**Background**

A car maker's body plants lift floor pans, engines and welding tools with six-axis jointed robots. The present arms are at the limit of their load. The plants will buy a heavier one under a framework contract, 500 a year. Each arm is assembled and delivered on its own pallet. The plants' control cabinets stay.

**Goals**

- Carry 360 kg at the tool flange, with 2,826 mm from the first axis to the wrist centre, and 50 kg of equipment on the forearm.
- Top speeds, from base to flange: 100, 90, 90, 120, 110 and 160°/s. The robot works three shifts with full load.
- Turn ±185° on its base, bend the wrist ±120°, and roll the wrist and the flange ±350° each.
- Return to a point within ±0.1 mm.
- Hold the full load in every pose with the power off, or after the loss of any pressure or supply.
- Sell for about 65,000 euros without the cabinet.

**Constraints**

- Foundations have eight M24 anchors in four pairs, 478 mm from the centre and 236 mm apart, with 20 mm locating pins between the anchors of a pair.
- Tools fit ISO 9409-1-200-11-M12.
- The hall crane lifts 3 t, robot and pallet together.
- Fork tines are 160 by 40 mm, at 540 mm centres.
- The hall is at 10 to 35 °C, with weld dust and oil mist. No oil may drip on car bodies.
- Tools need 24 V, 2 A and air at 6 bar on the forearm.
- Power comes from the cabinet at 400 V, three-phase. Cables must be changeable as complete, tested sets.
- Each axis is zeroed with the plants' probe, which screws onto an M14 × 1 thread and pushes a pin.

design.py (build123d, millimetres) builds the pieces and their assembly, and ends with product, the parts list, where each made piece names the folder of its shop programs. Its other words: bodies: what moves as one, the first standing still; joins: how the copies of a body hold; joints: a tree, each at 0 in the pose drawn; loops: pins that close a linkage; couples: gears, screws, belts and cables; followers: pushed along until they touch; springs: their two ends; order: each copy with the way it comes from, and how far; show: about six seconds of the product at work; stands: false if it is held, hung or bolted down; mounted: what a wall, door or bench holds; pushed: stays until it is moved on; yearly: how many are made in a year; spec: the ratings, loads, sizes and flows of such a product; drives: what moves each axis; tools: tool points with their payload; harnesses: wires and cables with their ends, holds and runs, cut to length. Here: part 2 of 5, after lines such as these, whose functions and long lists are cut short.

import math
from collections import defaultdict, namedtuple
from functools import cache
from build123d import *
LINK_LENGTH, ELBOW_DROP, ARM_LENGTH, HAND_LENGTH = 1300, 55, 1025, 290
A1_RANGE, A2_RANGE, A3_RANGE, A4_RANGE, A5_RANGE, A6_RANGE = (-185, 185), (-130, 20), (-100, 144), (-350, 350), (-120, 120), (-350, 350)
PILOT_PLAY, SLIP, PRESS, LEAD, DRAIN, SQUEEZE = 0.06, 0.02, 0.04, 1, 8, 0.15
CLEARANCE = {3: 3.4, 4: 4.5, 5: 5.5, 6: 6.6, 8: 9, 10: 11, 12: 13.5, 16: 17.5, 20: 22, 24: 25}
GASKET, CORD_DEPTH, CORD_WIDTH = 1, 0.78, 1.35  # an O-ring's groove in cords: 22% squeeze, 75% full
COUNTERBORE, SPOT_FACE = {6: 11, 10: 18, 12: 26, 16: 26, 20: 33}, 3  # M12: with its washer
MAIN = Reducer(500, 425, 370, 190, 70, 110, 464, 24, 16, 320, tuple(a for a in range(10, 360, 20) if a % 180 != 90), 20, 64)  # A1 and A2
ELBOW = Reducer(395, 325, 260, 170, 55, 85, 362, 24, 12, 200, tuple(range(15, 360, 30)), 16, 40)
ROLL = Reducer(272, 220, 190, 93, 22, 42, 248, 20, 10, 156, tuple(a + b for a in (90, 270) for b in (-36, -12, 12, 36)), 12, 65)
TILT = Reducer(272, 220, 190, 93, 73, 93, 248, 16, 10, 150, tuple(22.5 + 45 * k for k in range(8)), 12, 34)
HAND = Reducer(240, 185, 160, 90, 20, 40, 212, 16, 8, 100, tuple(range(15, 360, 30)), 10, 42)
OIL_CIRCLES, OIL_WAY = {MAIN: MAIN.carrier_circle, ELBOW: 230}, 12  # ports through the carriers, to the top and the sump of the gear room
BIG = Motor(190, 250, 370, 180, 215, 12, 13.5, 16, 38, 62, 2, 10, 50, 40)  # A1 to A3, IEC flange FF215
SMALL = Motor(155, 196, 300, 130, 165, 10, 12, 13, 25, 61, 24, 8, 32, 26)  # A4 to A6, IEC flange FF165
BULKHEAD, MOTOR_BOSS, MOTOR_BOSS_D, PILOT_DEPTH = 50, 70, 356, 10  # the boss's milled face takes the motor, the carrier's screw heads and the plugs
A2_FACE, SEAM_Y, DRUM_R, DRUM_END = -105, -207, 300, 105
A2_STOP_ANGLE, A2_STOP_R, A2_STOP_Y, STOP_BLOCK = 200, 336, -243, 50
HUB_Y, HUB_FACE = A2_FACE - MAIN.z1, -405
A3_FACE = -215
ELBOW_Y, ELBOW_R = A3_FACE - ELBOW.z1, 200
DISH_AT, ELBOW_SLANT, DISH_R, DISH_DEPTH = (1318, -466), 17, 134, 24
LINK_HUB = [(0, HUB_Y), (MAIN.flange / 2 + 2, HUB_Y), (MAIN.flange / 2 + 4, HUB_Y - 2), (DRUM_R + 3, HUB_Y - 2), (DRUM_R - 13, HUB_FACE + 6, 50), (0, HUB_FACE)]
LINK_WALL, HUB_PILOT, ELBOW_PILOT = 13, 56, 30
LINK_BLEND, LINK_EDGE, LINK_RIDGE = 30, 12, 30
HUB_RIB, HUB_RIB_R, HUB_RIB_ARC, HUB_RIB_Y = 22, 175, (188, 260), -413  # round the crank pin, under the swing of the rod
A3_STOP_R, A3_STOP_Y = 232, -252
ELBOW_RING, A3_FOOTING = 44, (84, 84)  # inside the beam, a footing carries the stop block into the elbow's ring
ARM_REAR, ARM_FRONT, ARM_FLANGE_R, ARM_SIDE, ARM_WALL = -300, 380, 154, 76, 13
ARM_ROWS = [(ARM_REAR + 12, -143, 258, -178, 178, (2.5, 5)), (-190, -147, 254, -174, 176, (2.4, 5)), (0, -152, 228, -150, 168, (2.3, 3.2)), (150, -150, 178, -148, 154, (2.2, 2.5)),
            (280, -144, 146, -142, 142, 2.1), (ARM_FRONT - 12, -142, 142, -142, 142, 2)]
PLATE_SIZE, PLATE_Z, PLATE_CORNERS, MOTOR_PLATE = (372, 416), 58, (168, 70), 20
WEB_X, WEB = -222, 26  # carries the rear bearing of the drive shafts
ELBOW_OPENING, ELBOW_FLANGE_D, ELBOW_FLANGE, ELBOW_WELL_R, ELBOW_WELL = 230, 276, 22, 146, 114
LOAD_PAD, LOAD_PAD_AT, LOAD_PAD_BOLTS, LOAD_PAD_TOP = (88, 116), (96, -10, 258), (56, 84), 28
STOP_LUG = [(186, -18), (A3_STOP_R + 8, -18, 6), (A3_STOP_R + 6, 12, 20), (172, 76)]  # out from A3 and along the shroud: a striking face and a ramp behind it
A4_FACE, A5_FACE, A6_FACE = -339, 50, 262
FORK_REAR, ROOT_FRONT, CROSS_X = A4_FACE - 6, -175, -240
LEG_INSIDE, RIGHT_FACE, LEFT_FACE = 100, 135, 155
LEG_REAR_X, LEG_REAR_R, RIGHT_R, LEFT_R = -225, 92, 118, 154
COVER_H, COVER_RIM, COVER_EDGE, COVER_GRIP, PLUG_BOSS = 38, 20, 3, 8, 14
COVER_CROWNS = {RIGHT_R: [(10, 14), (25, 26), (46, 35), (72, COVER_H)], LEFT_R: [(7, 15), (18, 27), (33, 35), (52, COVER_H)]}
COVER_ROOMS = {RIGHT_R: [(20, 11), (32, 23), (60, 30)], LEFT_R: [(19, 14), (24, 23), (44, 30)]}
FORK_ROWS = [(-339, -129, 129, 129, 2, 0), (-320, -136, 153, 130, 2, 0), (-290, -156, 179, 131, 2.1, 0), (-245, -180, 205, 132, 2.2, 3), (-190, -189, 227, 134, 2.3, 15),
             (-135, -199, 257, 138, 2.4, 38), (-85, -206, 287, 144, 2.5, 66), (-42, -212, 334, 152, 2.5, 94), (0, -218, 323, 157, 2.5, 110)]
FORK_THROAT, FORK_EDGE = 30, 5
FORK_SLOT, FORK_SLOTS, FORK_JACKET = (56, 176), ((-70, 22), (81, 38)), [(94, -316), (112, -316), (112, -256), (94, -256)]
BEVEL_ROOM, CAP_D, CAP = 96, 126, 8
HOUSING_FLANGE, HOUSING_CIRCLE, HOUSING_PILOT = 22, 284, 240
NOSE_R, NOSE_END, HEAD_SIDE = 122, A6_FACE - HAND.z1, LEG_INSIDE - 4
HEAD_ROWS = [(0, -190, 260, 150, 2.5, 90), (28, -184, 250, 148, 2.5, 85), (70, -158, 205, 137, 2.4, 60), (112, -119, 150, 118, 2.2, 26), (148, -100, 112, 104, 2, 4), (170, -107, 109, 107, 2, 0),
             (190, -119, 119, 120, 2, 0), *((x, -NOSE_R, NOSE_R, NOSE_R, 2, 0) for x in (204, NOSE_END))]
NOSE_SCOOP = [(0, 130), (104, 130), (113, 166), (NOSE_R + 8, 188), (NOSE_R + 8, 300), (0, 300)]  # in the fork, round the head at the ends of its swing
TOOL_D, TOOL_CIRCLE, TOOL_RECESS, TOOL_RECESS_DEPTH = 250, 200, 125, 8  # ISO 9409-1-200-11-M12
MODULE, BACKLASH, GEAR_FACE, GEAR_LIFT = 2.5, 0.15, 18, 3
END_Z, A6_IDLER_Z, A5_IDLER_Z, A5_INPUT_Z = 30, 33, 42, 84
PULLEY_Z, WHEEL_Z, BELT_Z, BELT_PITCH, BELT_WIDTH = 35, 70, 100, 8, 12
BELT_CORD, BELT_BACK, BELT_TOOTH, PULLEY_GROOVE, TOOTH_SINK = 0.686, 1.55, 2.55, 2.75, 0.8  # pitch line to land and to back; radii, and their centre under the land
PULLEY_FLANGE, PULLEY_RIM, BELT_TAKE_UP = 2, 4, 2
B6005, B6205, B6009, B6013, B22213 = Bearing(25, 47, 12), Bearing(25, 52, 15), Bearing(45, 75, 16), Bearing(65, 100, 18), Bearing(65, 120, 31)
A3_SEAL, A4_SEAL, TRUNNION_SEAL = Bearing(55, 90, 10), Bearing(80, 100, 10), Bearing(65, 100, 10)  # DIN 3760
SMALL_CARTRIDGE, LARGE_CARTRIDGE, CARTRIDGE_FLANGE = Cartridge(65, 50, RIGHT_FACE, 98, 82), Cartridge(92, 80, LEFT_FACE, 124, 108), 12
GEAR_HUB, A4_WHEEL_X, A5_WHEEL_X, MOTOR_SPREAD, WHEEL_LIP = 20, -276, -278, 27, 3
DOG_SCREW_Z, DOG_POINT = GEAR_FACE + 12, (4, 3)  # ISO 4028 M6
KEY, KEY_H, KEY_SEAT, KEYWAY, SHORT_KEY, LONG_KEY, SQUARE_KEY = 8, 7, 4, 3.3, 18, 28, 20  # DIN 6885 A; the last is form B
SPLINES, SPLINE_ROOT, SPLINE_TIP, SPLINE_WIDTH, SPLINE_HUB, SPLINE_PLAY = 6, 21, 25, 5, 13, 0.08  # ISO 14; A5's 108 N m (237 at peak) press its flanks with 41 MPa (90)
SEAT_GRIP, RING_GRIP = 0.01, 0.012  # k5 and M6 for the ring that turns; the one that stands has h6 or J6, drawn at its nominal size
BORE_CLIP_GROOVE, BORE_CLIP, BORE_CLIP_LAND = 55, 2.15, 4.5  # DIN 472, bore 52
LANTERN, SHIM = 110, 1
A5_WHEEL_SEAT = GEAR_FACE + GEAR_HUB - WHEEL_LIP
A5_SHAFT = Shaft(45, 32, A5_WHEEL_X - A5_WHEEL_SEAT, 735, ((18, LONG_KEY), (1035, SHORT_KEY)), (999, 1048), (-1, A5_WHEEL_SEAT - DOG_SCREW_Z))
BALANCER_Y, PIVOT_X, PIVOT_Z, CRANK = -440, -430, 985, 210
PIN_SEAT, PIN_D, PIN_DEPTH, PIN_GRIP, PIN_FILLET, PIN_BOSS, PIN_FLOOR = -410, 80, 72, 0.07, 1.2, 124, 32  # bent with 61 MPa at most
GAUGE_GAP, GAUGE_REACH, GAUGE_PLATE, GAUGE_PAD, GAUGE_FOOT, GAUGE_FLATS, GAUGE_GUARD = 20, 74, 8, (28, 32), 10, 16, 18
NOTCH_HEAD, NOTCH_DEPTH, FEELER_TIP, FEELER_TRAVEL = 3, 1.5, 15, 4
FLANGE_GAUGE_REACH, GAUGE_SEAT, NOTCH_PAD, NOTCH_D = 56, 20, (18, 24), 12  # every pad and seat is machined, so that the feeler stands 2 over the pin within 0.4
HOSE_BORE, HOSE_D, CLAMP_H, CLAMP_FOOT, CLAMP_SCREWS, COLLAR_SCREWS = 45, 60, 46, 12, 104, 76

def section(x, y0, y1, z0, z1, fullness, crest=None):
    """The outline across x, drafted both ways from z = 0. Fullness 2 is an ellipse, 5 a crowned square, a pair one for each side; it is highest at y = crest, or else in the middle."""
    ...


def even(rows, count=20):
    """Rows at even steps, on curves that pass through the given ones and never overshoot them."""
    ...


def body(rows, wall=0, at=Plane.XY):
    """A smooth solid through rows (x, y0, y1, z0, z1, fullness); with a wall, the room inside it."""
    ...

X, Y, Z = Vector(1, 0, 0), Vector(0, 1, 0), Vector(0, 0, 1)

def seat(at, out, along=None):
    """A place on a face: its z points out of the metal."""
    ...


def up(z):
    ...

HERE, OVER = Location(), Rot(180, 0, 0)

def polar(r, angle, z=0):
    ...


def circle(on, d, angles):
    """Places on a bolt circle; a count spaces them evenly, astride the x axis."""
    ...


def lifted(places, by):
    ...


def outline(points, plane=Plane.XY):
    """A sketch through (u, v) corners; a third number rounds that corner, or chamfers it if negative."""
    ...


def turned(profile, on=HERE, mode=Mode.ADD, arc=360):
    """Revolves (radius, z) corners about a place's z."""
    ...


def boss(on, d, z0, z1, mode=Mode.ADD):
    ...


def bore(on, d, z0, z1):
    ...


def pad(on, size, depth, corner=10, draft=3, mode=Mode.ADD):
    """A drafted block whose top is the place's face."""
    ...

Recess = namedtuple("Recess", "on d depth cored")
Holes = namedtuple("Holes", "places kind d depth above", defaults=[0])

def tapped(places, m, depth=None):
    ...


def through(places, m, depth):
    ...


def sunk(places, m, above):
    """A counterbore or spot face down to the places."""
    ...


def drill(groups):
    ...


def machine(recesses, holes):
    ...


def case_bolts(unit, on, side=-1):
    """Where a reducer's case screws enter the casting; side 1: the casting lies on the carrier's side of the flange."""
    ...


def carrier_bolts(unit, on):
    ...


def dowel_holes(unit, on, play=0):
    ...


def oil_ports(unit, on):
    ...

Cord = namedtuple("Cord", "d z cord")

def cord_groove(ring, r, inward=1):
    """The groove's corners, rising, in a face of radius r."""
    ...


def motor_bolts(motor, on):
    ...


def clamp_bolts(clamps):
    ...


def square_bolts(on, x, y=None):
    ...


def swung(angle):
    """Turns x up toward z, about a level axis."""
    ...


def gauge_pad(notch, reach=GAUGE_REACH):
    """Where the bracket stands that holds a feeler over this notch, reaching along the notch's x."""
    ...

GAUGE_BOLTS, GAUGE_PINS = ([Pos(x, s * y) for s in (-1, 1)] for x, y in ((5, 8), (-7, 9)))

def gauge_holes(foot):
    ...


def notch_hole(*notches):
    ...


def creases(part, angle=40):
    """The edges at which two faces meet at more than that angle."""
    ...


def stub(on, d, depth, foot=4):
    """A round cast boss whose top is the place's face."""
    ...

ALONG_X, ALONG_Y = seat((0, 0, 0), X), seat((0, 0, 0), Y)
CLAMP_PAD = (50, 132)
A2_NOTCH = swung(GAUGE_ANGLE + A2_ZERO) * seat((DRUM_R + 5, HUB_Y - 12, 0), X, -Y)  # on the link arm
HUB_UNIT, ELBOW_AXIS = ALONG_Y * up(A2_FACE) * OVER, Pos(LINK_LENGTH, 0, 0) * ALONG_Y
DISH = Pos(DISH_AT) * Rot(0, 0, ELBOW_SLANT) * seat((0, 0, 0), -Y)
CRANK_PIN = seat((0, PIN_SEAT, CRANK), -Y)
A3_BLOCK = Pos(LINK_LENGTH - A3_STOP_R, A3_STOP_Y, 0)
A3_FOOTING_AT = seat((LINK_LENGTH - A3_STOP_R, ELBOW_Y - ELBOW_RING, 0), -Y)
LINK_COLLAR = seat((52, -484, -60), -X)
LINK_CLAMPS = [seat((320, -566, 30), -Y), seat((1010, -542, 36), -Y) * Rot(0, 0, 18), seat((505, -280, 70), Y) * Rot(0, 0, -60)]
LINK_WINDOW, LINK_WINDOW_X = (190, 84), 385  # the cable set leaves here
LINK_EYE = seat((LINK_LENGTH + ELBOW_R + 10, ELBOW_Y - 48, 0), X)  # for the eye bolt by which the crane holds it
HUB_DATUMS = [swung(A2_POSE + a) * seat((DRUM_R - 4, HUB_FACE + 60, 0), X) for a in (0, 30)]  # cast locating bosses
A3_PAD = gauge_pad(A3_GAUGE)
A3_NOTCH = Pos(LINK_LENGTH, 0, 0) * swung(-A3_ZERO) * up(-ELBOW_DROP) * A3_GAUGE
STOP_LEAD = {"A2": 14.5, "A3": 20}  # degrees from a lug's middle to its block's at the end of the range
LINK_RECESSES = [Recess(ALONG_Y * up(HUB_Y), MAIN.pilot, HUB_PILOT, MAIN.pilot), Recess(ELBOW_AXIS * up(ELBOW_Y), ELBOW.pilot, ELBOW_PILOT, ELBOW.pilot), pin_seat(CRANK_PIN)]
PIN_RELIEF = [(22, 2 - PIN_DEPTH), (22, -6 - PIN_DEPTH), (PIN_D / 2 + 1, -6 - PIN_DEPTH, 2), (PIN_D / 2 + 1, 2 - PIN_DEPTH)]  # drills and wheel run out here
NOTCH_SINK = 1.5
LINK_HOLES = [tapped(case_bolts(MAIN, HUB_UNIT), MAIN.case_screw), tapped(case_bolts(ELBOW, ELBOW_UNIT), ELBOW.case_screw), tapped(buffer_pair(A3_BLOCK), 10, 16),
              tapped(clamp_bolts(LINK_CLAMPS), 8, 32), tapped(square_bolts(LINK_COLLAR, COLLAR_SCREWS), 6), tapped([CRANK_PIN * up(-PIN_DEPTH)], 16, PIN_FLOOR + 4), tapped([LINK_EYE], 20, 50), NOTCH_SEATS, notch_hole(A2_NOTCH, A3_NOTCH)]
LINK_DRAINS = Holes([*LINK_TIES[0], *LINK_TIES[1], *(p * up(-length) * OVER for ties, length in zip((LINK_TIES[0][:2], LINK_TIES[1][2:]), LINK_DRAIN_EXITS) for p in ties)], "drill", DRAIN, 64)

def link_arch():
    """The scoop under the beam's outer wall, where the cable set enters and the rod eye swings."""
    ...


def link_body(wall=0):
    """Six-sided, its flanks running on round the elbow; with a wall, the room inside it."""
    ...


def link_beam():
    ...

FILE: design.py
def hub_rib():
    start, end = HUB_RIB_ARC
    with BuildPart() as rib:
        with BuildSketch(Plane.XZ.offset(-HUB_RIB_Y)):
            with BuildLine(mode=Mode.PRIVATE):
                crest = CenterArc((0, CRANK), HUB_RIB_R, start, end - start)
            SlotArc(crest, HUB_RIB)
        extrude(amount=-HUB_RIB)
        fillet(rib.edges().group_by(Axis.Y)[0], HUB_RIB / 2 - 3)
    return rib.part


@cache
def link_skin():
    with BuildPart() as skin:
        turned(LINK_HUB, ALONG_Y * Rot(0, 0, 180))
        add(link_beam())
        fillet(skin.edges(Select.NEW), LINK_BLEND)
        turned([(0, ELBOW_Y), (ELBOW_R, ELBOW_Y), (ELBOW_R, ELBOW_Y - 24), (ELBOW_R - 8, ELBOW_Y - ELBOW_RING), (0, ELBOW_Y - ELBOW_RING)], ELBOW_AXIS)
        stub(CRANK_PIN, PIN_BOSS, 30, 8)
        stub(LINK_EYE, 40, 28, 2)
        add(hub_rib())
        for place in HUB_DATUMS:
            stub(place, 18, 10, 10)
        for place in (A2_NOTCH, A3_NOTCH):
            pad(place * up(NOTCH_SINK), NOTCH_PAD, 10, 3)
        for angle in (A2_STOP_ANGLE + A2_RANGE[0] - STOP_LEAD["A2"], A2_STOP_ANGLE + A2_RANGE[1] + STOP_LEAD["A2"]):
            pad(swung(angle) * seat((A2_STOP_R + 14, A2_STOP_Y, 0), X), (44, 38), 70, 8, 2)
        pad(A3_BLOCK * seat((0, 28, 0), Y), (48, STOP_BLOCK), 88, 5, 0)
        pad(LINK_COLLAR, (100, 100), 70, 14, 2)
        for clamp in LINK_CLAMPS:
            pad(clamp, CLAMP_PAD, 150, draft=1.5)
    return skin.part


@cache
def link_room():
    hub, elbow, reducer_end = MAIN.pilot / 2, ELBOW.pilot / 2, A3_FACE - ELBOW.height - 3
    with BuildPart() as room:
        add(link_body(LINK_WALL))
        fillet(creases(room.part), LINK_WALL / 2)
        split(bisect_by=Plane.YZ.offset(LINK_LENGTH + 70), keep=Keep.BOTTOM)
        add([Pos(LINK_WALL + 8, 0, 0) * link_arch(), link_dish(LINK_WALL)], mode=Mode.SUBTRACT)
        bore(ALONG_Y, 2 * DRUM_R, HUB_Y - 66, HUB_Y)
        bore(ELBOW_AXIS, 2 * ELBOW_R, ELBOW_Y - ELBOW_RING, ELBOW_Y)
        pad(A3_FOOTING_AT, A3_FOOTING, ELBOW_RING, 5, 30, Mode.SUBTRACT)
        turned([(0, HUB_Y - HUB_PILOT + 1), (hub + 4, HUB_Y - HUB_PILOT + 1), (DRUM_R - 20, HUB_Y - 62, -10), (DRUM_R - 31, HUB_FACE + 23, -22), (0, HUB_FACE + 17)], ALONG_Y * Rot(0, 0, 180))
        turned([(0, 10), (80, 10), (76, -PIN_DEPTH - 8), (26, -PIN_DEPTH - PIN_FLOOR), (0, -PIN_DEPTH - PIN_FLOOR)], CRANK_PIN, Mode.SUBTRACT)  # ties the pin's boss into the rim
        boss(ELBOW_AXIS, 2 * elbow + 8, reducer_end, ELBOW_Y - ELBOW_PILOT + 1)
        boss(LINK_COLLAR, HOSE_D + 8, -120, 5)
        pad(seat((LINK_WINDOW_X, -340, 0), -Y), LINK_WINDOW, 110, 38, 2)
    return room.part


@cache
def link_dish(wall=0):
    r, floor = DISH_R + wall, -DISH_DEPTH - wall
    with BuildPart() as dish:
        turned([(0, floor - 14), (r - 5, floor, 8), (r + 5 + 3 * wall, 30), (0, 30)], DISH)
    return dish.part


def make_link_arm():
    with BuildPart() as link:
        add(link_skin())
        add(link_dish(), mode=Mode.SUBTRACT)
        add(link_room(), mode=Mode.SUBTRACT)
        machine(LINK_RECESSES, [*LINK_HOLES, LINK_DRAINS])
        turned(PIN_RELIEF, CRANK_PIN, Mode.SUBTRACT)
    return link.part


# ---------------------------------------------------------------- arm
A3_AXIS = up(ELBOW_DROP) * ALONG_Y
A3_UNIT, ARM_OPENING = A3_AXIS * up(A3_FACE) * OVER, A3_AXIS * up(ARM_SIDE)
A3_WALL, A3_SEAL_DEPTH, A3_PLUG_R = 34, 29, 201
A3_PLUGS = [seat((0, A3_FACE + 11, ELBOW_DROP + s * A3_PLUG_R), s * Z) for s in (1, -1)]  # fill and drain
ARM_BACK, ARM_NOSE = seat((ARM_REAR, 0, 0), -X, -Y), seat((ARM_FRONT, 0, 0), X)
PLATE_BOLTS = [Pos(s * u, v) for s in (-1, 1) for u, v in ((52, -131), (128, -88), (164, -24), (168, 90), (122, 241), (36, 250))]
PLATE_PINS = [Pos(s * 165, 30) for s in (-1, 1)]
PULLEY_R, WHEEL_R = (teeth * BELT_PITCH / (2 * math.pi) for teeth in (PULLEY_Z, WHEEL_Z))
BELT_FREE = BELT_PITCH * (BELT_Z - (PULLEY_Z + WHEEL_Z) / 2)
BELT_CENTRES = (BELT_FREE + math.sqrt(BELT_FREE ** 2 - 8 * (WHEEL_R - PULLEY_R) ** 2)) / 4
WRIST_MOTORS = [*(Pos(polar(BELT_CENTRES, 90 + s * MOTOR_SPREAD, MOTOR_PLATE)) * Rot(0, 0, 90) for s in (-1, 1)), up(MOTOR_PLATE + LANTERN) * Rot(0, 0, 180)]
ELBOW_FLANGE_BOLTS = circle(HERE, 254, [a + b for a in range(0, 360, 90) for b in (-18, 18)])
BRACKET_PAD, BRACKET_REACH, BRACKET_T = seat((-235, -190, ELBOW_DROP), -Y, -X), 140, 8
HOSE_PLATE, HOSE_PLATE_AFT = seat((-200, -20, -162), -Z, Y), -150
ARM_CLAMPS = [BRACKET_PAD * Pos(BRACKET_REACH, 0, BRACKET_T) * Rot(0, 0, -90), HOSE_PLATE * up(BRACKET_T), HOSE_PLATE * Pos(80, HOSE_PLATE_AFT, BRACKET_T)]
ARM_SADDLES = [seat((-225, y, 264), Z, Y) for y in (-70, 90)]
TOOL_BRACKET = HOSE_PLATE * Pos(-70, HOSE_PLATE_AFT, BRACKET_T) * Rot(0, 0, 180)
A3_BOLTS, ARM_EYE = lifted(carrier_bolts(ELBOW, A3_UNIT), A3_WALL), Pos(0, 0, 248)  # the second takes an eye bolt
WHEEL_PORT = Pos(A4_WHEEL_X + DOG_SCREW_Z, 0, 256)  # the A4 wheel's screw goes in through it
WEB_HOLES = Holes(circle(seat((WEB_X, 0, 0), -X, -Y), 190, (10, 45, 80, 105)), "drill", DRAIN, WEB + 2)  # hold it for machining and are plugged afterwards
ARM_RECESSES = [Recess(A3_UNIT * up(PILOT_DEPTH), ELBOW.carrier, PILOT_DEPTH, 84), Recess(ARM_OPENING, ELBOW_OPENING, 13, ELBOW_OPENING), Recess(ARM_NOSE, HOUSING_PILOT, 13, HOUSING_PILOT),
                Recess(seat((WEB_X, 0, 0), -X), B6013.outside - PRESS, B6013.width, 90), Recess(A3_UNIT, A3_SEAL.outside, A3_SEAL_DEPTH, 72)]
ARM_PINS = Holes([ARM_BACK * p for p in PLATE_PINS], "ream", 8, 14)
ARM_HOLES = [through(A3_BOLTS, 16, A3_WALL), sunk(A3_BOLTS, 16, SPOT_FACE + 1), dowel_holes(ELBOW, A3_UNIT), tapped([ARM_OPENING * p for p in ELBOW_FLANGE_BOLTS], 10),
             tapped(circle(ARM_NOSE, HOUSING_CIRCLE, 20), 10), tapped([ARM_BACK * p for p in PLATE_BOLTS], 10, 18),
             tapped(clamp_bolts([BRACKET_PAD, HOSE_PLATE]), 8, 17), tapped(ARM_SADDLES, 6), tapped(square_bolts(Pos(LOAD_PAD_AT), *LOAD_PAD_BOLTS), 10, 18), tapped([ARM_EYE], 20, 48), *gauge_holes(A3_PAD),
             tapped(A3_PLUGS, 18, 15), Holes(A3_PLUGS, "drill", OIL_WAY - 1, A3_PLUG_R - OIL_CIRCLES[ELBOW] / 2), Holes(oil_ports(ELBOW, A3_UNIT), "drill", OIL_WAY, 18), tapped([*WEB_HOLES.places, WHEEL_PORT], 18, 13),
             Holes([WHEEL_PORT], "drill", OIL_WAY, 40)]


def plate_outline(on=HERE, inset=0):
    with BuildSketch(Plane(on)) as sketch:
        with Locations((0, PLATE_Z)):
            Rectangle(PLATE_SIZE[0] - 2 * inset, PLATE_SIZE[1] - 2 * inset)
        for end, radius in zip((0, -1), PLATE_CORNERS):
            fillet(sketch.vertices().group_by(Axis.Y)[end], radius)
    return sketch.sketch


@cache
def arm_skin():
    with BuildPart() as skin:
        add(body(ARM_ROWS, at=Plane.XZ))
        extrude(plate_outline(ARM_BACK), -28)
        turned([(0, 0), (ARM_FLANGE_R, 0), (ARM_FLANGE_R, -30), (ARM_FLANGE_R - 22, -70), (0, -70)], ARM_NOSE)
        turned([(0, A3_FACE - 38), (194, A3_FACE - 38, -3), (197, A3_FACE + 20, 12), (170, A3_FACE + 48), (ELBOW_WELL_R + 19, 0), (ELBOW_WELL_R + 15, ARM_SIDE + ELBOW_WELL, -3), (0, ARM_SIDE + ELBOW_WELL)], A3_AXIS)  # shroud of the A3 reducer and motor
        for end, side in zip(A3_RANGE, (-1, 1)):
            lug = up(ELBOW_DROP) * swung(180 + end + side * STOP_LEAD["A3"])
            extrude(outline([(r, side * along, *corner) for r, along, *corner in STOP_LUG], Plane(lug * seat((0, A3_STOP_Y - 18, 0), -Y))), 62, Y)
        for place in A3_PLUGS:
            stub(place, 28, 18, 3)
        stub(ARM_EYE, 44, 28)
        pad(A3_PAD, GAUGE_PAD, 24, 4, 0)
        pad(Pos(LOAD_PAD_AT), LOAD_PAD, 110, 14, 2)  # takes 50 kg of equipment
        for place in (BRACKET_PAD, HOSE_PLATE):
            pad(place, CLAMP_PAD, 50)
        for place in ARM_SADDLES:
            stub(place, 30, 26)
    return skin.part


@cache
def arm_room():
    wall = A3_FACE + A3_WALL + SPOT_FACE
    with BuildPart() as room:
        add(body(ARM_ROWS, ARM_WALL, at=Plane.XZ))
        split(bisect_by=Plane.YZ.offset(WEB_X + WEB))
        split(bisect_by=Plane.YZ.offset(ARM_FRONT - 36), keep=Keep.BOTTOM)
        boss(ARM_NOSE, HOUSING_PILOT + 6, -50, -12)
        pad(Pos(LOAD_PAD_AT) * up(-LOAD_PAD_TOP), [size - 2 * ARM_WALL for size in LOAD_PAD], 110, 8, 2)
        turned([(0, wall), (138, wall, -10), (146, -60), (0, -60)], A3_AXIS)
        bore(ARM_OPENING, 2 * ELBOW_WELL_R + 26, -34, 120)
        turned([(0, 0), (ELBOW_WELL_R, 0, -3), (ELBOW_WELL_R + 3, ELBOW_WELL + 15), (0, ELBOW_WELL + 15)], ARM_OPENING)
        boss(ARM_OPENING, ELBOW_OPENING + 4, -60, -12)
        turned([(0, -A3_WALL - 5), (36, -A3_WALL - 5), (36, PILOT_DEPTH), (ELBOW.pilot / 2 + 5, PILOT_DEPTH), (ELBOW.pilot / 2 + 6, 38), (194, 38), (194, 60), (0, 60)], A3_UNIT)
        boss(ALONG_X, 90, WEB_X - 5, WEB_X + WEB + 5)
        with BuildSketch(Plane(ARM_BACK * up(5))):  # round the two belts
            Circle(128)
            with Locations(*[(m.position.X, m.position.Y) for m in WRIST_MOTORS[:2]]):
                Circle(68)
            with Locations((0, 140)):
                Rectangle(200, 160)
            Polygon((-126, 0), (126, 0), (146, 165), (-146, 165), align=None)
        extrude(amount=ARM_REAR - WEB_X - 5)
    return room.part


def make_arm():
    with BuildPart() as arm:
        add(arm_skin())
        add(arm_room(), mode=Mode.SUBTRACT)
        machine(ARM_RECESSES, [*ARM_HOLES, ARM_PINS, WEB_HOLES])
    return arm.part


# ---------------------------------------------------------------- wrist housing (z forward from the arm)
HOUSING_LENGTH = ARM_LENGTH + A4_FACE - ROLL.z1 - ARM_FRONT
HOUSING_BOSSES = [seat((0, s * 138, 198), s * Y) for s in (1, -1)]  # fill and drain plug
A4_NOTCH, A4_NOTCH_PAD = seat((A4_FACE, RIGHT_FACE + 1, 0), Y), (12, 20)  # on the fork
A4_GAUGE = ARM_NOSE.inverse() * Pos(ARM_LENGTH, 0, 0) * A4_NOTCH
A4_PAD = gauge_pad(A4_GAUGE)
HOUSING_SPIGOT, OIL_WALL = HOUSING_PILOT - 2 * PILOT_PLAY, (168, 184)  # the wall keeps A4's oil out of the arm
HOUSING_RECESSES = [Recess(up(HOUSING_LENGTH), ROLL.pilot, 31, ROLL.pilot), Recess(up(OIL_WALL[1]), A4_SEAL.outside, A4_SEAL.width, 88)]
HOUSING_HOLES = [through(circle(up(HOUSING_FLANGE), HOUSING_CIRCLE, 20), 10, HOUSING_FLANGE), tapped(circle(up(HOUSING_LENGTH), ROLL.case_circle, ROLL.case_count), 10),
                 tapped(HOUSING_BOSSES, 18, 22), *gauge_holes(A4_PAD)]


@cache
def housing_skin():
    spigot = HOUSING_SPIGOT / 2
    with BuildPart() as skin:
        turned([(0, -8), (spigot - LEAD, -8), (spigot, -8 + LEAD), (spigot, 0), (ARM_FLANGE_R, 0), (ARM_FLANGE_R, HOUSING_FLANGE), (130, HOUSING_FLANGE, 2.5), (135, 130, 300), (ROLL.flange / 2, HOUSING_LENGTH), (0, HOUSING_LENGTH)])
        for place in HOUSING_BOSSES:
            stub(place, 28, 12, 3)
        pad(A4_PAD, GAUGE_PAD, 18, 4, 0)
    return skin.part


@cache
def housing_room():
    with BuildPart() as room:
        turned([(0, -20), (106, -20), (106, 20), (119, 45), (121, OIL_WALL[0], -5), (44, OIL_WALL[0]), (44, OIL_WALL[1]), (122, OIL_WALL[1], -3), (122, HOUSING_LENGTH - 54), (ROLL.pilot / 2 + 3, HOUSING_LENGTH - 42), (ROLL.pilot / 2 + 3, HOUSING_LENGTH - 30), (0, HOUSING_LENGTH - 30)])
    return room.part


def make_wrist_housing():
    with BuildPart() as housing:
        add(housing_skin())
        add(housing_room(), mode=Mode.SUBTRACT)
        machine(HOUSING_RECESSES, HOUSING_HOLES)
    return housing.part


# ---------------------------------------------------------------- fork, covers and head
A4_UNIT, A5_UNIT, A6_UNIT = seat((A4_FACE, 0, 0), -X), seat((0, A5_FACE, 0), Y), seat((A6_FACE, 0, 0), -X)
RIGHT_SIDE, LEFT_SIDE, ROOT_WINDOW = seat((0, -RIGHT_FACE, 0), -Y), seat((0, LEFT_FACE, 0), Y), seat((ROOT_FRONT, 0, 0), X)
# Each bevel shaft's place is its apex, with z along the shaft.
A5_CROSS, A6_CROSS, A6_TRANSFER, A6_INPUT = seat((CROSS_X, 0, 0), Y), seat((CROSS_X, 0, 0), -Y), seat((0, 0, 0), -Y), ALONG_X
IDLER_NEAR, IDLER_FAR = (MODULE * (teeth + A5_IDLER_Z) / 2 for teeth in (END_Z, A5_INPUT_Z))
IDLER_ANGLE = math.degrees(math.acos((IDLER_FAR ** 2 + CROSS_X ** 2 - IDLER_NEAR ** 2) / (2 * IDLER_FAR * CROSS_X)))
A5_IDLER, A6_IDLERS = LEFT_SIDE * Pos(polar(IDLER_FAR, IDLER_ANGLE)), [RIGHT_SIDE * Pos((CROSS_X + s * MODULE * A6_IDLER_Z) / 2, 0) for s in (-1, 1)]
IDLER_SPIGOT, IDLER_COLLAR, IDLER_GRIP, IDLER_SCREWS = (22, 5), 38, 14, {"A5": 40, "A6": 35}
IDLER_SEATS = [Recess(place, IDLER_SPIGOT[0], IDLER_SPIGOT[1] + 0.5, 0) for place in (A5_IDLER, *A6_IDLERS)]
CAP_BOLTS = circle(HERE, 112, 4)
A5_BUFFER, A5_BUFFER_PLATE = (54, 76, 7), 2  # the head's cone lands flat on it
A5_BUFFERS = [Rot(a, 0, 0) * Pos(-205, 0, 97) * swung(-25) for a in (0, 180)]
A5_BUFFER_BOLTS = [Pos(-20, s * 31) for s in (-1, 1)]
A5_NOTCH, A6_NOTCH = seat((LEFT_R + 18, 116, 0), Y), seat((TOOL_D / 2, 0, 0), X, Z)  # on the head and on the tool flange
A5_SEAT = A5_NOTCH * up(GAUGE_GAP)
NOTCH_WAY = [(LEFT_R + 6, LEG_INSIDE - 2), (200, LEG_INSIDE - 2), (200, 128), (LEFT_R + 6, 123)]  # the head's notch pin swings here
GUARD, GUARD_AT, GUARD_SLOT, GUARD_SLOT_AT = (40, 44), A5_SEAT * Pos(-6, 0), (50, 26), A5_SEAT * Pos(12, 0)
A6_GAUGE = ALONG_X * up(A6_FACE) * A6_NOTCH
A6_PAD = gauge_pad(A6_GAUGE, FLANGE_GAUGE_REACH)  # bracket and cartridge stay 18 behind the tool face


def cartridge_bolts(size, on):
    return circle(on * up(size.face - CARTRIDGE_FLANGE), size.circle, 4)


def cartridge_bore(size):
    return round(size.d - SLIP + PILOT_PLAY, 2)  # F7


def cartridge_seat(size, on, depth):
    return [Recess(on * up(size.face), size.flange + 1, CARTRIDGE_FLANGE, size.d - 6), Recess(on * up(size.face - CARTRIDGE_FLANGE), cartridge_bore(size), depth, cartridge_bore(size))]


def leg_outline(front, on=HERE, inset=0):
    """A fork leg and its cover: two arcs and their tangents."""
    lean = math.degrees(math.asin((front - LEG_REAR_R) / -LEG_REAR_X))
    rear = Vector(LEG_REAR_X, 0)
    with BuildSketch(Plane(on)) as sketch:
        with BuildLine():
            nose = ThreePointArc(*[polar(front - inset, a) for a in (-90 - lean, 0, 90 + lean)])
            tail = ThreePointArc(*[rear + polar(LEG_REAR_R - inset, a) for a in (90 + lean, 180, 270 - lean)])
            Line(nose @ 1, tail @ 0)
            Line(tail @ 1, nose @ 0)
        make_face()
    return sketch.sketch


def cover_bolts(front):
    nose, tail, rear = front - 10, LEG_REAR_R - 10, Vector(LEG_REAR_X, 0)
    lean = math.degrees(math.asin((front - LEG_REAR_R) / -LEG_REAR_X))
    a, b = polar(nose, 90 + lean), rear + polar(tail, 90 + lean)
    half = [polar(nose, 20), polar(nose, 58), *(a + (b - a) * k / 3 for k in range(4)), rear + polar(tail, 142)]
    return [Pos(p.X, s * p.Y) for p in half for s in (-1, 1)]


FORK_RECESSES = [Recess(seat((FORK_REAR, 0, 0), -X), ROLL.carrier, A4_FACE - FORK_REAR, 66), Recess(A4_UNIT, B6009.outside - PRESS, B6009.width, 66), Recess(ROOT_WINDOW, BEVEL_ROOM + 2, 7, BEVEL_ROOM - 4),
                 *cartridge_seat(SMALL_CARTRIDGE, A6_CROSS, 41), *cartridge_seat(SMALL_CARTRIDGE, A6_TRANSFER, 25), *cartridge_seat(LARGE_CARTRIDGE, A5_CROSS, 41),
                 Recess(LEFT_SIDE, TILT.flange + 2, LEFT_FACE - A5_FACE - TILT.z0, TILT.pilot - 6), Recess(A5_UNIT * up(TILT.z0), TILT.pilot, 25, TILT.pilot)]
FORK_GRIP = 135  # long screws on hard washers: 40 kN each press the aged casting with 130 MPa
FORK_TOOLING = through(circle(LEFT_SIDE, 2 * LEFT_R - 18, (-80, 0, 80)), 6, LEFT_FACE - LEG_INSIDE + 4)  # hold it for machining
FORK_HOLES = [through(lifted(carrier_bolts(ROLL, A4_UNIT), FORK_GRIP), 12, FORK_GRIP), sunk(lifted(carrier_bolts(ROLL, A4_UNIT), FORK_GRIP), 12, ROOT_FRONT - A4_FACE - FORK_GRIP), tapped(case_bolts(TILT, A5_UNIT, 1), 10, 26),
              tapped([RIGHT_SIDE * p for p in cover_bolts(RIGHT_R)] + [LEFT_SIDE * p for p in cover_bolts(LEFT_R)], 6, 14), tapped([ROOT_WINDOW * p for p in CAP_BOLTS], 6),
              tapped(cartridge_bolts(SMALL_CARTRIDGE, A6_CROSS) + cartridge_bolts(LARGE_CARTRIDGE, A5_CROSS), 6, 13), tapped(cartridge_bolts(SMALL_CARTRIDGE, A6_TRANSFER), 6, 21),
              *(tapped([r.on * up(-r.depth)], 10, IDLER_SCREWS[axis] - IDLER_GRIP - 3) for r, axis in zip(IDLER_SEATS, ("A5", "A6", "A6"))),
              dowel_holes(ROLL, A4_UNIT), notch_hole(A4_NOTCH), tapped([A5_SEAT], 10, GAUGE_FOOT + 3), tapped([b * p for b in A5_BUFFERS for p in A5_BUFFER_BOLTS], 6)]

def knuckle(rows, turn):
    """A smooth body through rows (x, y0, y1, half height, fullness, crest). It ends round about A5: forward if turn is 1, rearward if -1."""
    sections = {x: section(x, y0, y1, -half, half, *shape) for x, y0, y1, half, *shape in rows}
    with BuildPart() as part:
        add(Solid.make_loft(sections.values()))
        revolve(Face(sections[0]).split(Plane.XY), Axis((0, 0, 0), turn * Y), 180)
    return part.part


@cache
def fork_barrel(stock):
    """Runs from the A4 flange into the two legs."""
    with BuildPart() as barrel:
        add(knuckle(FORK_ROWS, 1))
        for side in (RIGHT_SIDE, LEFT_SIDE):
            split(bisect_by=Plane(side * up(stock)), keep=Keep.BOTTOM)
        throat = [(ROOT_FRONT - 4, s * LEG_INSIDE, FORK_THROAT) for s in (-1, 1)]
        extrude(outline([*throat, (200, LEG_INSIDE), (200, -LEG_INSIDE)]), 200, both=True, mode=Mode.SUBTRACT)
        fillet(creases(barrel.part).filter_by_position(Axis.Y, -LEG_INSIDE - 1, LEG_INSIDE + 1).filter_by_position(Axis.X, CROSS_X, 200), FORK_EDGE)
    return barrel.part


@cache
def fork_skin(stock=0):
    with BuildPart() as skin:
        add(fork_barrel(stock))
        turned([(0, FORK_REAR), (RIGHT_FACE - 1, FORK_REAR), (RIGHT_FACE - 1, FORK_REAR + 12, 6), (120, FORK_REAR + 30), (0, FORK_REAR + 30)], ALONG_X)
        for end, place in zip(A5_RANGE, A5_BUFFERS):
            turned(NOSE_SCOOP, swung(-end) * ALONG_X * Rot(0, 0, 90 if end > 0 else -90), Mode.SUBTRACT)
            pad(place * OVER, [size + 4 for size in A5_BUFFER], 50, 6, 25, Mode.SUBTRACT)
        turned(NOTCH_WAY, swung(A5_RANGE[1] + 5) * ALONG_Y, Mode.SUBTRACT, A5_RANGE[1] - A5_RANGE[0] + 10)
        boss(ROOT_WINDOW, CAP_D + 2, -10, 0)
        pad(A4_NOTCH, A4_NOTCH_PAD, 8, 3, 0)
        for place in A5_BUFFERS:
            pad(place, A5_BUFFER, 6, 4)
        pad(GUARD_AT * up(GAUGE_GUARD), GUARD, GAUGE_FOOT + GAUGE_GUARD, 5, 0)
        pad(GUARD_SLOT_AT * up(GAUGE_GUARD), GUARD_SLOT, GAUGE_GUARD, 12, 0, Mode.SUBTRACT)  # its cheeks guard the gauge
    return skin.part


@cache
def fork_room():
    cartridges = (SMALL_CARTRIDGE, A6_CROSS), (LARGE_CARTRIDGE, A5_CROSS)
    with BuildPart() as room:
        turned(FORK_JACKET, ALONG_X * Rot(0, 0, 90))  # round the carrier's screws
        for size, place in cartridges:
            bore(place, size.flange + 4, 0, size.face)
        turned([(0, FORK_REAR - 5), (33, FORK_REAR - 5), (33, A4_FACE + 24), (65, A4_FACE + 26, -8), (65, ROOT_FRONT - 40), (BEVEL_ROOM / 2 + 1, ROOT_FRONT - 24), (BEVEL_ROOM / 2 + 1, ROOT_FRONT - 14), (BEVEL_ROOM / 2 - 2, ROOT_FRONT - 10), (BEVEL_ROOM / 2 - 2, ROOT_FRONT + 5), (0, ROOT_FRONT + 5)], ALONG_X * Rot(0, 0, 90))
        for lobe in circle(ALONG_X, 124, (-29, 29, 151, 209)):  # between the screws and the cartridges
            boss(lobe, 42, A4_FACE + 36, CROSS_X - 4)
        for size, place in cartridges:
            boss(place, size.d + 3, 0, size.face - CARTRIDGE_FLANGE - 40)
        for y, width in FORK_SLOTS:  # hollow the roots of the legs
            pad(Pos(CROSS_X + 7, y, FORK_SLOT[1] / 2), (FORK_SLOT[0], width), FORK_SLOT[1], 10, 0)
        for scallop in circle(ROOT_WINDOW, ROLL.carrier_circle + 16, (78, 102, 258, 282)):  # where a counterbore would run out to a feather edge
            boss(scallop, 24, -18, 1)
    return room.part


def make_fork():
    with BuildPart() as fork:
        add(fork_skin())
        add(fork_room(), mode=Mode.SUBTRACT)
        machine(FORK_RECESSES + IDLER_SEATS, [*FORK_HOLES, FORK_TOOLING])
        bore(A4_NOTCH, A4_NOTCH_PAD[1] + 3, 0, 20)
    return fork.part


def cover_holes(front):
    bolts = lifted(cover_bolts(front), COVER_GRIP)
    return [sunk(bolts, 6, COVER_H - COVER_GRIP), through(bolts, 6, COVER_GRIP)]


def cover_skin(front, plugs=()):
    """Crowned, so that it carries on the round of the fork."""
    edge, *crown = (leg_outline(front, up(z), inset) for inset, z in [(0, COVER_EDGE), *COVER_CROWNS[front]])
    with BuildPart() as skin:
        loft([edge, *crown])
        extrude(edge, -COVER_EDGE)
        for place in plugs:
            stub(place, 30, 11)
    return skin.part


def cover_room(front, plugs=()):
    steps = [leg_outline(front, up(z), inset) for inset, z in [(COVER_RIM - 2, 0), *COVER_ROOMS[front]]]
    with BuildPart() as room:
        loft(steps, ruled=True)
        for place in plugs:
            turned([(0, 0), (18, 0), (15, -PLUG_BOSS), (0, -PLUG_BOSS)], place, Mode.SUBTRACT)
    return room.part


def cover_gasket(front):
    rim, opening = leg_outline(front), leg_outline(front, inset=COVER_RIM - 3)
    with BuildPart() as gasket:
        with BuildSketch():
            add(rim)
            add(opening, mode=Mode.SUBTRACT)
            with Locations(*cover_bolts(front)):
                Circle(CLEARANCE[6] / 2, mode=Mode.SUBTRACT)
        extrude(amount=GASKET)
    return gasket.part


def make_right_gasket():
    return cover_gasket(RIGHT_R)


def make_left_gasket():
    return cover_gasket(LEFT_R)


def make_right_cover():
    with BuildPart() as cover:
        add(cover_skin(RIGHT_R))
        add(cover_room(RIGHT_R), mode=Mode.SUBTRACT)
        drill(cover_holes(RIGHT_R))
    return cover.part


LEFT_COVER_PLUGS = [Pos(-106, s * 82, COVER_H + 1) for s in (-1, 1)]
LEFT_COVER_HOLES = [*cover_holes(LEFT_R), tapped(LEFT_COVER_PLUGS, 18, PLUG_BOSS + 3)]


def make_left_cover():
    with BuildPart() as cover:
        add(cover_skin(LEFT_R, LEFT_COVER_PLUGS))
        add(cover_room(LEFT_R, LEFT_COVER_PLUGS), mode=Mode.SUBTRACT)
        drill(LEFT_COVER_HOLES)
    return cover.part


HEAD_BOSSES = [seat((0, -30, s * 146), s * Z) for s in (1, -1)]  # oil plugs
HEAD_RECESSES = [Recess(A5_UNIT * up(5), TILT.carrier, 5, 0), Recess(seat((0, -HEAD_SIDE, 0), -Y), B6013.outside - PRESS, B6013.width + 10, 88),
                 Recess(seat((NOSE_END, 0, 0), X), HAND.pilot, 26, HAND.pilot), Recess(A6_INPUT * up(SMALL_CARTRIDGE.face - CARTRIDGE_FLANGE), cartridge_bore(SMALL_CARTRIDGE), 26, cartridge_bore(SMALL_CARTRIDGE))]
HEAD_HOLES = [tapped(circle(A5_UNIT, TILT.carrier_circle, TILT.carrier_angles), 12, 21), tapped(case_bolts(HAND, A6_UNIT), 8, 18), tapped(cartridge_bolts(SMALL_CARTRIDGE, A6_INPUT), 6, 13),
              tapped(HEAD_BOSSES, 18, 14), Holes(HEAD_BOSSES, "drill", 12, 40), notch_hole(A5_NOTCH), *gauge_holes(A6_PAD), dowel_holes(TILT, A5_UNIT)]


@cache
def head_skin():
    with BuildPart() as skin:
        add(knuckle(even(HEAD_ROWS), -1))
        for side, leg in ((-1, RIGHT_R + 22), (1, LEFT_R + 3)):
            turned([(0, 0), (leg, 0, 8), (leg + 30, 24), (leg + 30, 200), (0, 200)], seat((0, side * HEAD_SIDE, 0), side * Y, -X), Mode.SUBTRACT)  # clear of the legs
        for place in HEAD_BOSSES:
            stub(place, 28, 16, 2)
        stub(A5_NOTCH, 16, 16, 1)
        pad(A6_PAD, GAUGE_PAD, 24, 4, 1.5)
    return skin.part


@cache
def head_room():
    floor = SMALL_CARTRIDGE.face - CARTRIDGE_FLANGE
    with BuildPart() as room:
        turned([(0, -HEAD_SIDE - 5), (44, -HEAD_SIDE - 5), (44, -60), (64, -60), (72, -82, 6), (115, -82, 10), (132, -10, 100), (136, 42, 8), (98, 42, 6), (92, 18, 6), (52, 18, 6), (48, 38, 6), (0, 38)], ALONG_Y * Rot(0, 0, 180))
        turned([(0, 9), (136, 9, 8), (137, 60), (0, 60)], A5_UNIT)
        split(bisect_by=Plane.YZ.offset(floor - 27), keep=Keep.BOTTOM)  # the bulkhead carries the cartridge
        for place in HEAD_BOSSES:
            bore(place, 34, -22, 0)
        boss(ALONG_X, SMALL_CARTRIDGE.d + 4, 0, floor - 25)
        turned([(0, floor), (80, floor, 8), (84, 160), (HAND.pilot / 2 + 2, 170), (HAND.pilot / 2 + 3, NOSE_END - 25), (0, NOSE_END - 25)], ALONG_X)
        turned([(0, 5), (TILT.pilot / 2 + 2, 5), (TILT.pilot / 2 + 3, 60), (0, 60)], A5_UNIT)
    return room.part


def make_head():
    with BuildPart() as head:
        add(head_skin())
        add(head_room(), mode=Mode.SUBTRACT)
        machine(HEAD_RECESSES, HEAD_HOLES)
    return head.part


TOOL_FACE, TOOL_GRIP = HAND_LENGTH - A6_FACE, 9
TOOL_PROFILE = [(20, 0), (HAND.carrier / 2, 0), (HAND.carrier / 2, -4), (HAND.carrier / 2 + 1, -5), (116, -5), (116, -17), (TOOL_D / 2 - 1, -17), (TOOL_D / 2, -16), (TOOL_D / 2, TOOL_FACE - 3), (TOOL_D / 2 - 3, TOOL_FACE),
                (TOOL_RECESS / 2 + 1, TOOL_FACE), (TOOL_RECESS / 2, TOOL_FACE - 1), (TOOL_RECESS / 2, TOOL_FACE - TOOL_RECESS_DEPTH), (20, TOOL_FACE - TOOL_RECESS_DEPTH)]
TOOL_BOLTS = circle(up(TOOL_GRIP), HAND.carrier_circle, HAND.carrier_angles)
TOOL_HOLES = [sunk(TOOL_BOLTS, 10, TOOL_FACE - TOOL_RECESS_DEPTH - TOOL_GRIP), through(TOOL_BOLTS, 10, TOOL_GRIP), tapped(circle(up(TOOL_FACE), TOOL_CIRCLE, range(120, 450, 30)), 12, 20), Holes(circle(up(TOOL_FACE), TOOL_CIRCLE, [90]), "ream", 12, 14)]
TOOL_PINS = [dowel_holes(HAND, OVER), notch_hole(A6_NOTCH)]


def make_tool_flange():
    with BuildPart() as flange:
        turned(TOOL_PROFILE)
        drill(TOOL_HOLES + TOOL_PINS)
    return flange.part


# ---------------------------------------------------------------- motor mounts
MOTOR_PLATE_PLUGS = [Pos(s * 103, 50, MOTOR_PLATE) for s in (-1, 1)]  # over the belts' outer spans, for the tension gauge
SLIDE_HOLE, SLIDE_SCREW, SLIDE_WASHER = SMALL.pilot + 2 * BELT_TAKE_UP + 1, SMALL.hole - 2 * BELT_TAKE_UP, 4  # the A4 and A5 motors slide to tighten their belts
MOTOR_PLATE_RECESSES = [*(Recess(m, SLIDE_HOLE, MOTOR_PLATE + 0.5, SLIDE_HOLE) for m in WRIST_MOTORS[:2]), Recess(WRIST_MOTORS[2], SMALL.pilot, 6, 112)]
MOTOR_PLATE_PINS = Holes(lifted(PLATE_PINS, MOTOR_PLATE), "ream", 8 + SLIP, MOTOR_PLATE + 0.5)
MOTOR_PLATE_HOLES = [sunk(lifted(PLATE_BOLTS, 9), 10, MOTOR_PLATE - 9), through(lifted(PLATE_BOLTS, 9), 10, 9), tapped(MOTOR_PLATE_PLUGS, 18, MOTOR_PLATE + 3),
                     *(tapped(motor_bolts(SMALL, mount), m, MOTOR_PLATE + 3) for mount, m in zip(WRIST_MOTORS, (SLIDE_SCREW, SLIDE_SCREW, SMALL.screw)))]


@cache
def motor_plate_skin():
    with BuildPart() as plate:
        extrude(plate_outline(), MOTOR_PLATE, taper=1.5)
        pad(WRIST_MOTORS[2], (SMALL.square - 3, SMALL.square - 3), LANTERN, 22, 1.5)
    return plate.part


def motor_plate_room():
    return round_piece([(0, -5), (60, -5), (56, LANTERN + MOTOR_PLATE + 5), (0, LANTERN + MOTOR_PLATE + 5)])


def make_motor_plate():
    with BuildPart() as plate:
        add(motor_plate_skin())
        add(motor_plate_room(), mode=Mode.SUBTRACT)
        machine(MOTOR_PLATE_RECESSES, [*MOTOR_PLATE_HOLES, MOTOR_PLATE_PINS])
    return plate.part


ELBOW_SPIGOT = (ELBOW_OPENING - PILOT_PLAY) / 2
ELBOW_FLANGE_PROFILE = [(BIG.pilot / 2, -6), (ELBOW_SPIGOT - LEAD, -6), (ELBOW_SPIGOT, -5), (ELBOW_SPIGOT, 0), (ELBOW_FLANGE_D / 2, 0), (ELBOW_FLANGE_D / 2, ELBOW_FLANGE - 1), (ELBOW_FLANGE_D / 2 - 1, ELBOW_FLANGE), (BIG.pilot / 2 + LEAD, ELBOW_FLANGE), (BIG.pilot / 2, ELBOW_FLANGE - LEAD)]
ELBOW_FLANGE_HOLES = [through(lifted(ELBOW_FLANGE_BOLTS, ELBOW_FLANGE), 10, ELBOW_FLANGE), tapped(motor_bolts(BIG, up(ELBOW_FLANGE)), BIG.screw, ELBOW_FLANGE + 10)]


def round_piece(profile, holes=()):
    with BuildPart() as piece:
        turned(profile)
        if holes:
            drill(holes)
    return piece.part


def make_elbow_motor_flange():
    return round_piece(ELBOW_FLANGE_PROFILE, ELBOW_FLANGE_HOLES)


CAP_SPIGOT, CAP_RING = (BEVEL_ROOM + 2 - PILOT_PLAY) / 2, Cord(BEVEL_ROOM + 2, -3, 2)
CAP_PROFILE = [(0, -6.5), (CAP_SPIGOT - LEAD, -6.5), (CAP_SPIGOT, -5.5), *cord_groove(CAP_RING, CAP_SPIGOT), (CAP_SPIGOT, 0), (CAP_D / 2, 0), (CAP_D / 2, CAP - 1), (CAP_D / 2 - 1, CAP), (0, CAP)]
CAP_HOLES = [through(lifted(CAP_BOLTS, CAP), 6, CAP)]


def make_bevel_cap():
    return round_piece(CAP_PROFILE, CAP_HOLES)


# ---------------------------------------------------------------- zeroing gauges
SPRING_SEAT, FEELER_HEAD, SHOULDER_PLATE = 8, 20, 55
GAUGE_PROFILE = [(0, -GAUGE_FOOT), (4, -GAUGE_FOOT), (5, 1 - GAUGE_FOOT), (5, -2.5), (3.9, -2.5), (3.9, 0), (9, 0), (9, 10), (6.2, 10), (6.2, 12), (7, 12), (7, 23), (6, 24), (0, 24)]
GAUGE_HOLES = [Holes([up(24)], "flat", 8.2, 24 - SPRING_SEAT), Holes([OVER * up(GAUGE_FOOT)], "ream", 4, GAUGE_FOOT + SPRING_SEAT + 2)]
FEELER_R, FEELER_STOP = 1.98, SPRING_SEAT + FEELER_TRAVEL
FEELER_PROFILE = [(0, -FEELER_TIP), (0.5, -FEELER_TIP), (FEELER_R, 2.5 - FEELER_TIP), (FEELER_R, -GAUGE_FOOT - 0.7), (1.6, -GAUGE_FOOT - 0.7), (1.6, -GAUGE_FOOT), (FEELER_R, -GAUGE_FOOT),
                  (FEELER_R, FEELER_STOP), (2.6, FEELER_STOP), (2.6, FEELER_HEAD), (4, FEELER_HEAD), (4, FEELER_HEAD + 3), (0, FEELER_HEAD + 3)]
FEELER_SPRING = (7, 0.6, 6, 16)  # outside, wire, coils, free length: 3 to 6 N
NOTCH_PROFILE = [(0, -8), (2.6, -8), (3.01, -7), (3.01, 0), (NOTCH_D / 2, 0), (NOTCH_D / 2, NOTCH_HEAD), (0, NOTCH_HEAD)]


def make_gauge_cartridge():
    """Guides the feeler. The probe screws on its M14 thread and pushes the feeler down"""
    with BuildPart() as gauge:
        turned(GAUGE_PROFILE)
        with Locations(*[(0, s * (GAUGE_FLATS / 2 + 2)) for s in (-1, 1)]):
            Box(20, 4, 40, mode=Mode.SUBTRACT)
        drill(GAUGE_HOLES)
    return gauge.part


def make_feeler():
    return round_piece(FEELER_PROFILE)


def make_feeler_spring():
    outside, wire = FEELER_SPRING[:2]
    return ring(outside - 2 * wire, outside, 0, FEELER_HEAD - SPRING_SEAT)


def make_notch_pin():
    vee = outline([(0, NOTCH_HEAD - NOTCH_DEPTH), (NOTCH_DEPTH, NOTCH_HEAD), (-NOTCH_DEPTH, NOTCH_HEAD)], Plane.YZ)
    with BuildPart() as pin:
        turned(NOTCH_PROFILE, Rot(0, 0, 90))
        extrude(vee, 7, both=True, mode=Mode.SUBTRACT)
    return pin.part


GAUGE_REACHES = {"Gauge bracket": GAUGE_REACH, "Shoulder gauge plate": GAUGE_REACH, "Flange gauge bracket": FLANGE_GAUGE_REACH}


def gauge_bracket_holes(reach):
    return [through(lifted(GAUGE_BOLTS, GAUGE_PLATE), 6, GAUGE_PLATE), Holes(lifted(GAUGE_PINS, GAUGE_PLATE), "ream", 4 + SLIP, GAUGE_PLATE + 2), tapped([Pos(reach, 0, GAUGE_PLATE)], 10, GAUGE_PLATE + 3)]


def gauge_flat(root=GAUGE_PAD[1], tip=24, reach=GAUGE_REACH):
    back, front = -GAUGE_PAD[0] / 2, reach + 10
    return outline([(back, -root / 2, 4), (front, -tip / 2, 4), (front, tip / 2, 4), (back, root / 2, 4)])


def gauge_bracket(flat, reach=GAUGE_REACH):
    with BuildPart() as bracket:
        extrude(flat, GAUGE_PLATE)
        drill(gauge_bracket_holes(reach))
    return bracket.part


def make_gauge_bracket():
    return gauge_bracket(gauge_flat())


def make_flange_gauge_bracket():
    return gauge_bracket(gauge_flat(reach=FLANGE_GAUGE_REACH), FLANGE_GAUGE_REACH)


def make_shoulder_gauge_plate():
    return gauge_bracket(gauge_flat(SHOULDER_PLATE, SHOULDER_PLATE))


# ---------------------------------------------------------------- wrist gears and shafts
Gear = namedtuple("Gear", "teeth bore hub hub_length")
# A pulley has one flange, at z = flange; the motor's and the wheel's lie on opposite sides of their belt.
Pulley = namedtuple("Pulley", "teeth bore hub hub_length flange")
A4_PULLEY, A4_WHEEL = Pulley(PULLEY_Z, 25, 45, GEAR_HUB, GEAR_FACE - PULLEY_FLANGE), Pulley(WHEEL_Z, 65, 85, GEAR_HUB, GEAR_FACE - PULLEY_FLANGE)
A5_PULLEY, A5_WHEEL = Pulley(PULLEY_Z, 25, 45, GEAR_HUB, 0), Pulley(WHEEL_Z, 45, 65, GEAR_HUB + B6205.width, 0)
FIRST_GROOVE = 90 + MOTOR_SPREAD  # from the keyway
END_GEAR, A5_INPUT_GEAR = Gear(END_Z, 25, 34, GEAR_LIFT), Gear(A5_INPUT_Z, SPLINE_ROOT, 45, SPLINE_HUB)
A5_IDLER_GEAR, A6_IDLER_GEAR = Gear(A5_IDLER_Z, B6205.outside, 0, 0), Gear(A6_IDLER_Z, B6205.outside, 0, 0)
PULLEY_END, END_WASHER = SMALL.shoulder + GEAR_FACE + GEAR_HUB, 6
IDLER_HUB, IDLER_HUB_LENGTH = 66, BORE_CLIP + BORE_CLIP_LAND


def gear_fit(gear):
    return gear.bore + (SLIP if gear.hub else -RING_GRIP)


def gear_bore(gear):
    r = gear_fit(gear) / 2
    if not gear.hub:  # an idler: its bearing lies between a shoulder and a circlip
        groove, mouth = BORE_CLIP_GROOVE / 2, -IDLER_HUB_LENGTH
        return [(r - 3, GEAR_FACE), (r - 3, B6205.width), (r, B6205.width), (r, 0), (groove, 0), (groove, -BORE_CLIP), (r, -BORE_CLIP), (r, mouth + 0.5), (r + 0.5, mouth)]
    end = GEAR_FACE + gear.hub_length
    if gear is A5_WHEEL:  # its lip stops on the tube's end, and has the A6 shaft's fixed bearing behind it
        ring_r, lip_r, floor = (B6205.outside - RING_GRIP) / 2, A5_SHAFT.bore / 2 + 2, end - B6205.width
        return [(ring_r + 0.5, end), (ring_r, end - 0.5), (ring_r, floor), (ring_r - 3, floor), (ring_r - 3, floor - 0.5), (lip_r, floor - 0.5), (lip_r, A5_WHEEL_SEAT), (r, A5_WHEEL_SEAT), (r, 0.5), (r + 0.5, 0)]
    return [(r + 0.5, end), (r, end - 0.5), (r, 0.5), (r + 0.5, 0)]


def set_screw_seat(gear):
    return seat((0, gear.hub / 2, DOG_SCREW_Z), Y)


def gear_holes(gear):
    return [tapped([set_screw_seat(gear)], 6, 12)] if gear.teeth == WHEEL_Z else []


def keyway(d, z0, z1, width=KEY):
    with BuildSketch(Plane.XY.offset(z0)) as sketch:
        Rectangle(d / 2 + KEYWAY, width + SLIP, align=(Align.MIN, Align.CENTER))
    extrude(sketch.sketch, z1 - z0, mode=Mode.SUBTRACT)


def key_seat(d, z):
    return seat((d / 2 - KEY_SEAT, 0, z), X, Z)


def key_shape(on, length, width=KEY, mode=Mode.ADD):
    with BuildSketch(Plane(on)) as sketch:
        SlotOverall(length, width)
    extrude(sketch.sketch, KEY_H, mode=mode)


def spline_teeth(play=0):
    with BuildSketch() as teeth:
        with PolarLocations(0, SPLINES // 2, angular_range=180):
            Rectangle(SPLINE_TIP + 0.2, SPLINE_WIDTH + play)
    return teeth.sketch


def involute_outline(teeth):
    pitch, pressure = MODULE * teeth / 2, math.radians(20)
    base, root, tip = pitch * math.cos(pressure), pitch - 1.25 * MODULE, pitch + MODULE

    def half_tooth(r):
        roll = math.acos(min(base / r, 1))
        return math.degrees((math.pi * MODULE / 2 - BACKLASH) / (2 * pitch) + math.tan(pressure) - pressure - math.tan(roll) + roll)

    radii = [root + (tip - root) * k / 4 for k in range(5)]
    edges = []
    for k in range(teeth):
        middle, following = 360 * k / teeth, 360 * (k + 1) / teeth
        rise, fall = ([polar(r, middle + s * half_tooth(r)) for r in radii] for s in (-1, 1))
        edges += [Edge.make_spline(rise), Edge.make_three_point_arc(rise[-1], polar(tip, middle), fall[-1]), Edge.make_spline(fall[::-1]), Edge.make_line(fall[0], polar(root, following - half_tooth(root)))]
    return Face(Wire(edges))


def spur_gear(gear):
    with BuildPart() as wheel:
        extrude(involute_outline(gear.teeth), GEAR_FACE, Z, clean=False)
        if gear.hub:
            boss(HERE, gear.hub, GEAR_FACE, GEAR_FACE + gear.hub_length)
        else:
            boss(HERE, IDLER_HUB, -IDLER_HUB_LENGTH, 0)
        inside = gear_bore(gear)
        turned([(0, inside[-1][1]), (0, inside[0][1]), *inside], mode=Mode.SUBTRACT)
        if gear is A5_INPUT_GEAR:
            extrude(spline_teeth(SPLINE_PLAY), GEAR_FACE + gear.hub_length, mode=Mode.SUBTRACT)
        elif gear.hub:
            keyway(gear.bore, 0, GEAR_FACE + gear.hub_length)
    return wheel.part


def pulley_tip(pulley):
    return pulley.teeth * BELT_PITCH / (2 * math.pi) - BELT_CORD


def pulley_profile(pulley):
    tip, hub = pulley_tip(pulley), pulley.hub / 2
    rim = tip + PULLEY_RIM
    outside = [(tip, 0), (tip, pulley.flange), (rim, pulley.flange), (rim, GEAR_FACE)] if pulley.flange else [(rim, 0), (rim, PULLEY_FLANGE), (tip, PULLEY_FLANGE), (tip, GEAR_FACE)]
    return [*outside, (hub, GEAR_FACE), (hub, GEAR_FACE + pulley.hub_length), *gear_bore(pulley)]


def pulley_groove(pulley, edge=0.8):
    """The centre of the groove on the x axis, and the centre and radius of the arc that rounds its upper edge."""
    middle, out, apart = pulley_tip(pulley) - TOOTH_SINK, pulley_tip(pulley) - edge, PULLEY_GROOVE + edge
    return Vector(middle, 0), polar(out, math.degrees(math.acos((middle ** 2 + out ** 2 - apart ** 2) / (2 * middle * out)))), edge


def toothed_pulley(pulley):
    middle, corner, edge = pulley_groove(pulley)
    flank, land = corner + (middle - corner).normalized() * edge, corner + corner.normalized() * edge
    with BuildSketch() as groove:
        with BuildLine():
            RadiusArc(middle - X * PULLEY_GROOVE, flank, PULLEY_GROOVE)
            RadiusArc(flank, land, -edge)
            Polyline(land, land + X, (land.X + 1, 0))
            mirror(about=Plane.XZ)
        make_face()
    with BuildPart() as wheel:
        turned(pulley_profile(pulley), Rot(0, 0, FIRST_GROOVE))
        with BuildSketch(Plane.XY.offset(0 if pulley.flange else PULLEY_FLANGE)):
            with PolarLocations(0, pulley.teeth, FIRST_GROOVE):
                add(groove.sketch)
        extrude(amount=GEAR_FACE - PULLEY_FLANGE, mode=Mode.SUBTRACT)
        keyway(pulley.bore, 0, GEAR_FACE + pulley.hub_length)
        if gear_holes(pulley):
            drill(gear_holes(pulley))
    return wheel.part


def make_a4_motor_pulley():
    return toothed_pulley(A4_PULLEY)


def make_a5_motor_pulley():
    return toothed_pulley(A5_PULLEY)


def make_a4_wheel():
    return toothed_pulley(A4_WHEEL)


def make_a5_wheel():
    return toothed_pulley(A5_WHEEL)


def make_end_gear():
    return spur_gear(END_GEAR)


def make_a5_input_gear():
    return spur_gear(A5_INPUT_GEAR)


def make_a5_idler():
    return spur_gear(A5_IDLER_GEAR)


def make_a6_idler():
    return spur_gear(A6_IDLER_GEAR)


def cross_hole(z, d=25):
    return [Holes([seat((0, d / 2, z), Y)], "ream", 6, d + 2)]
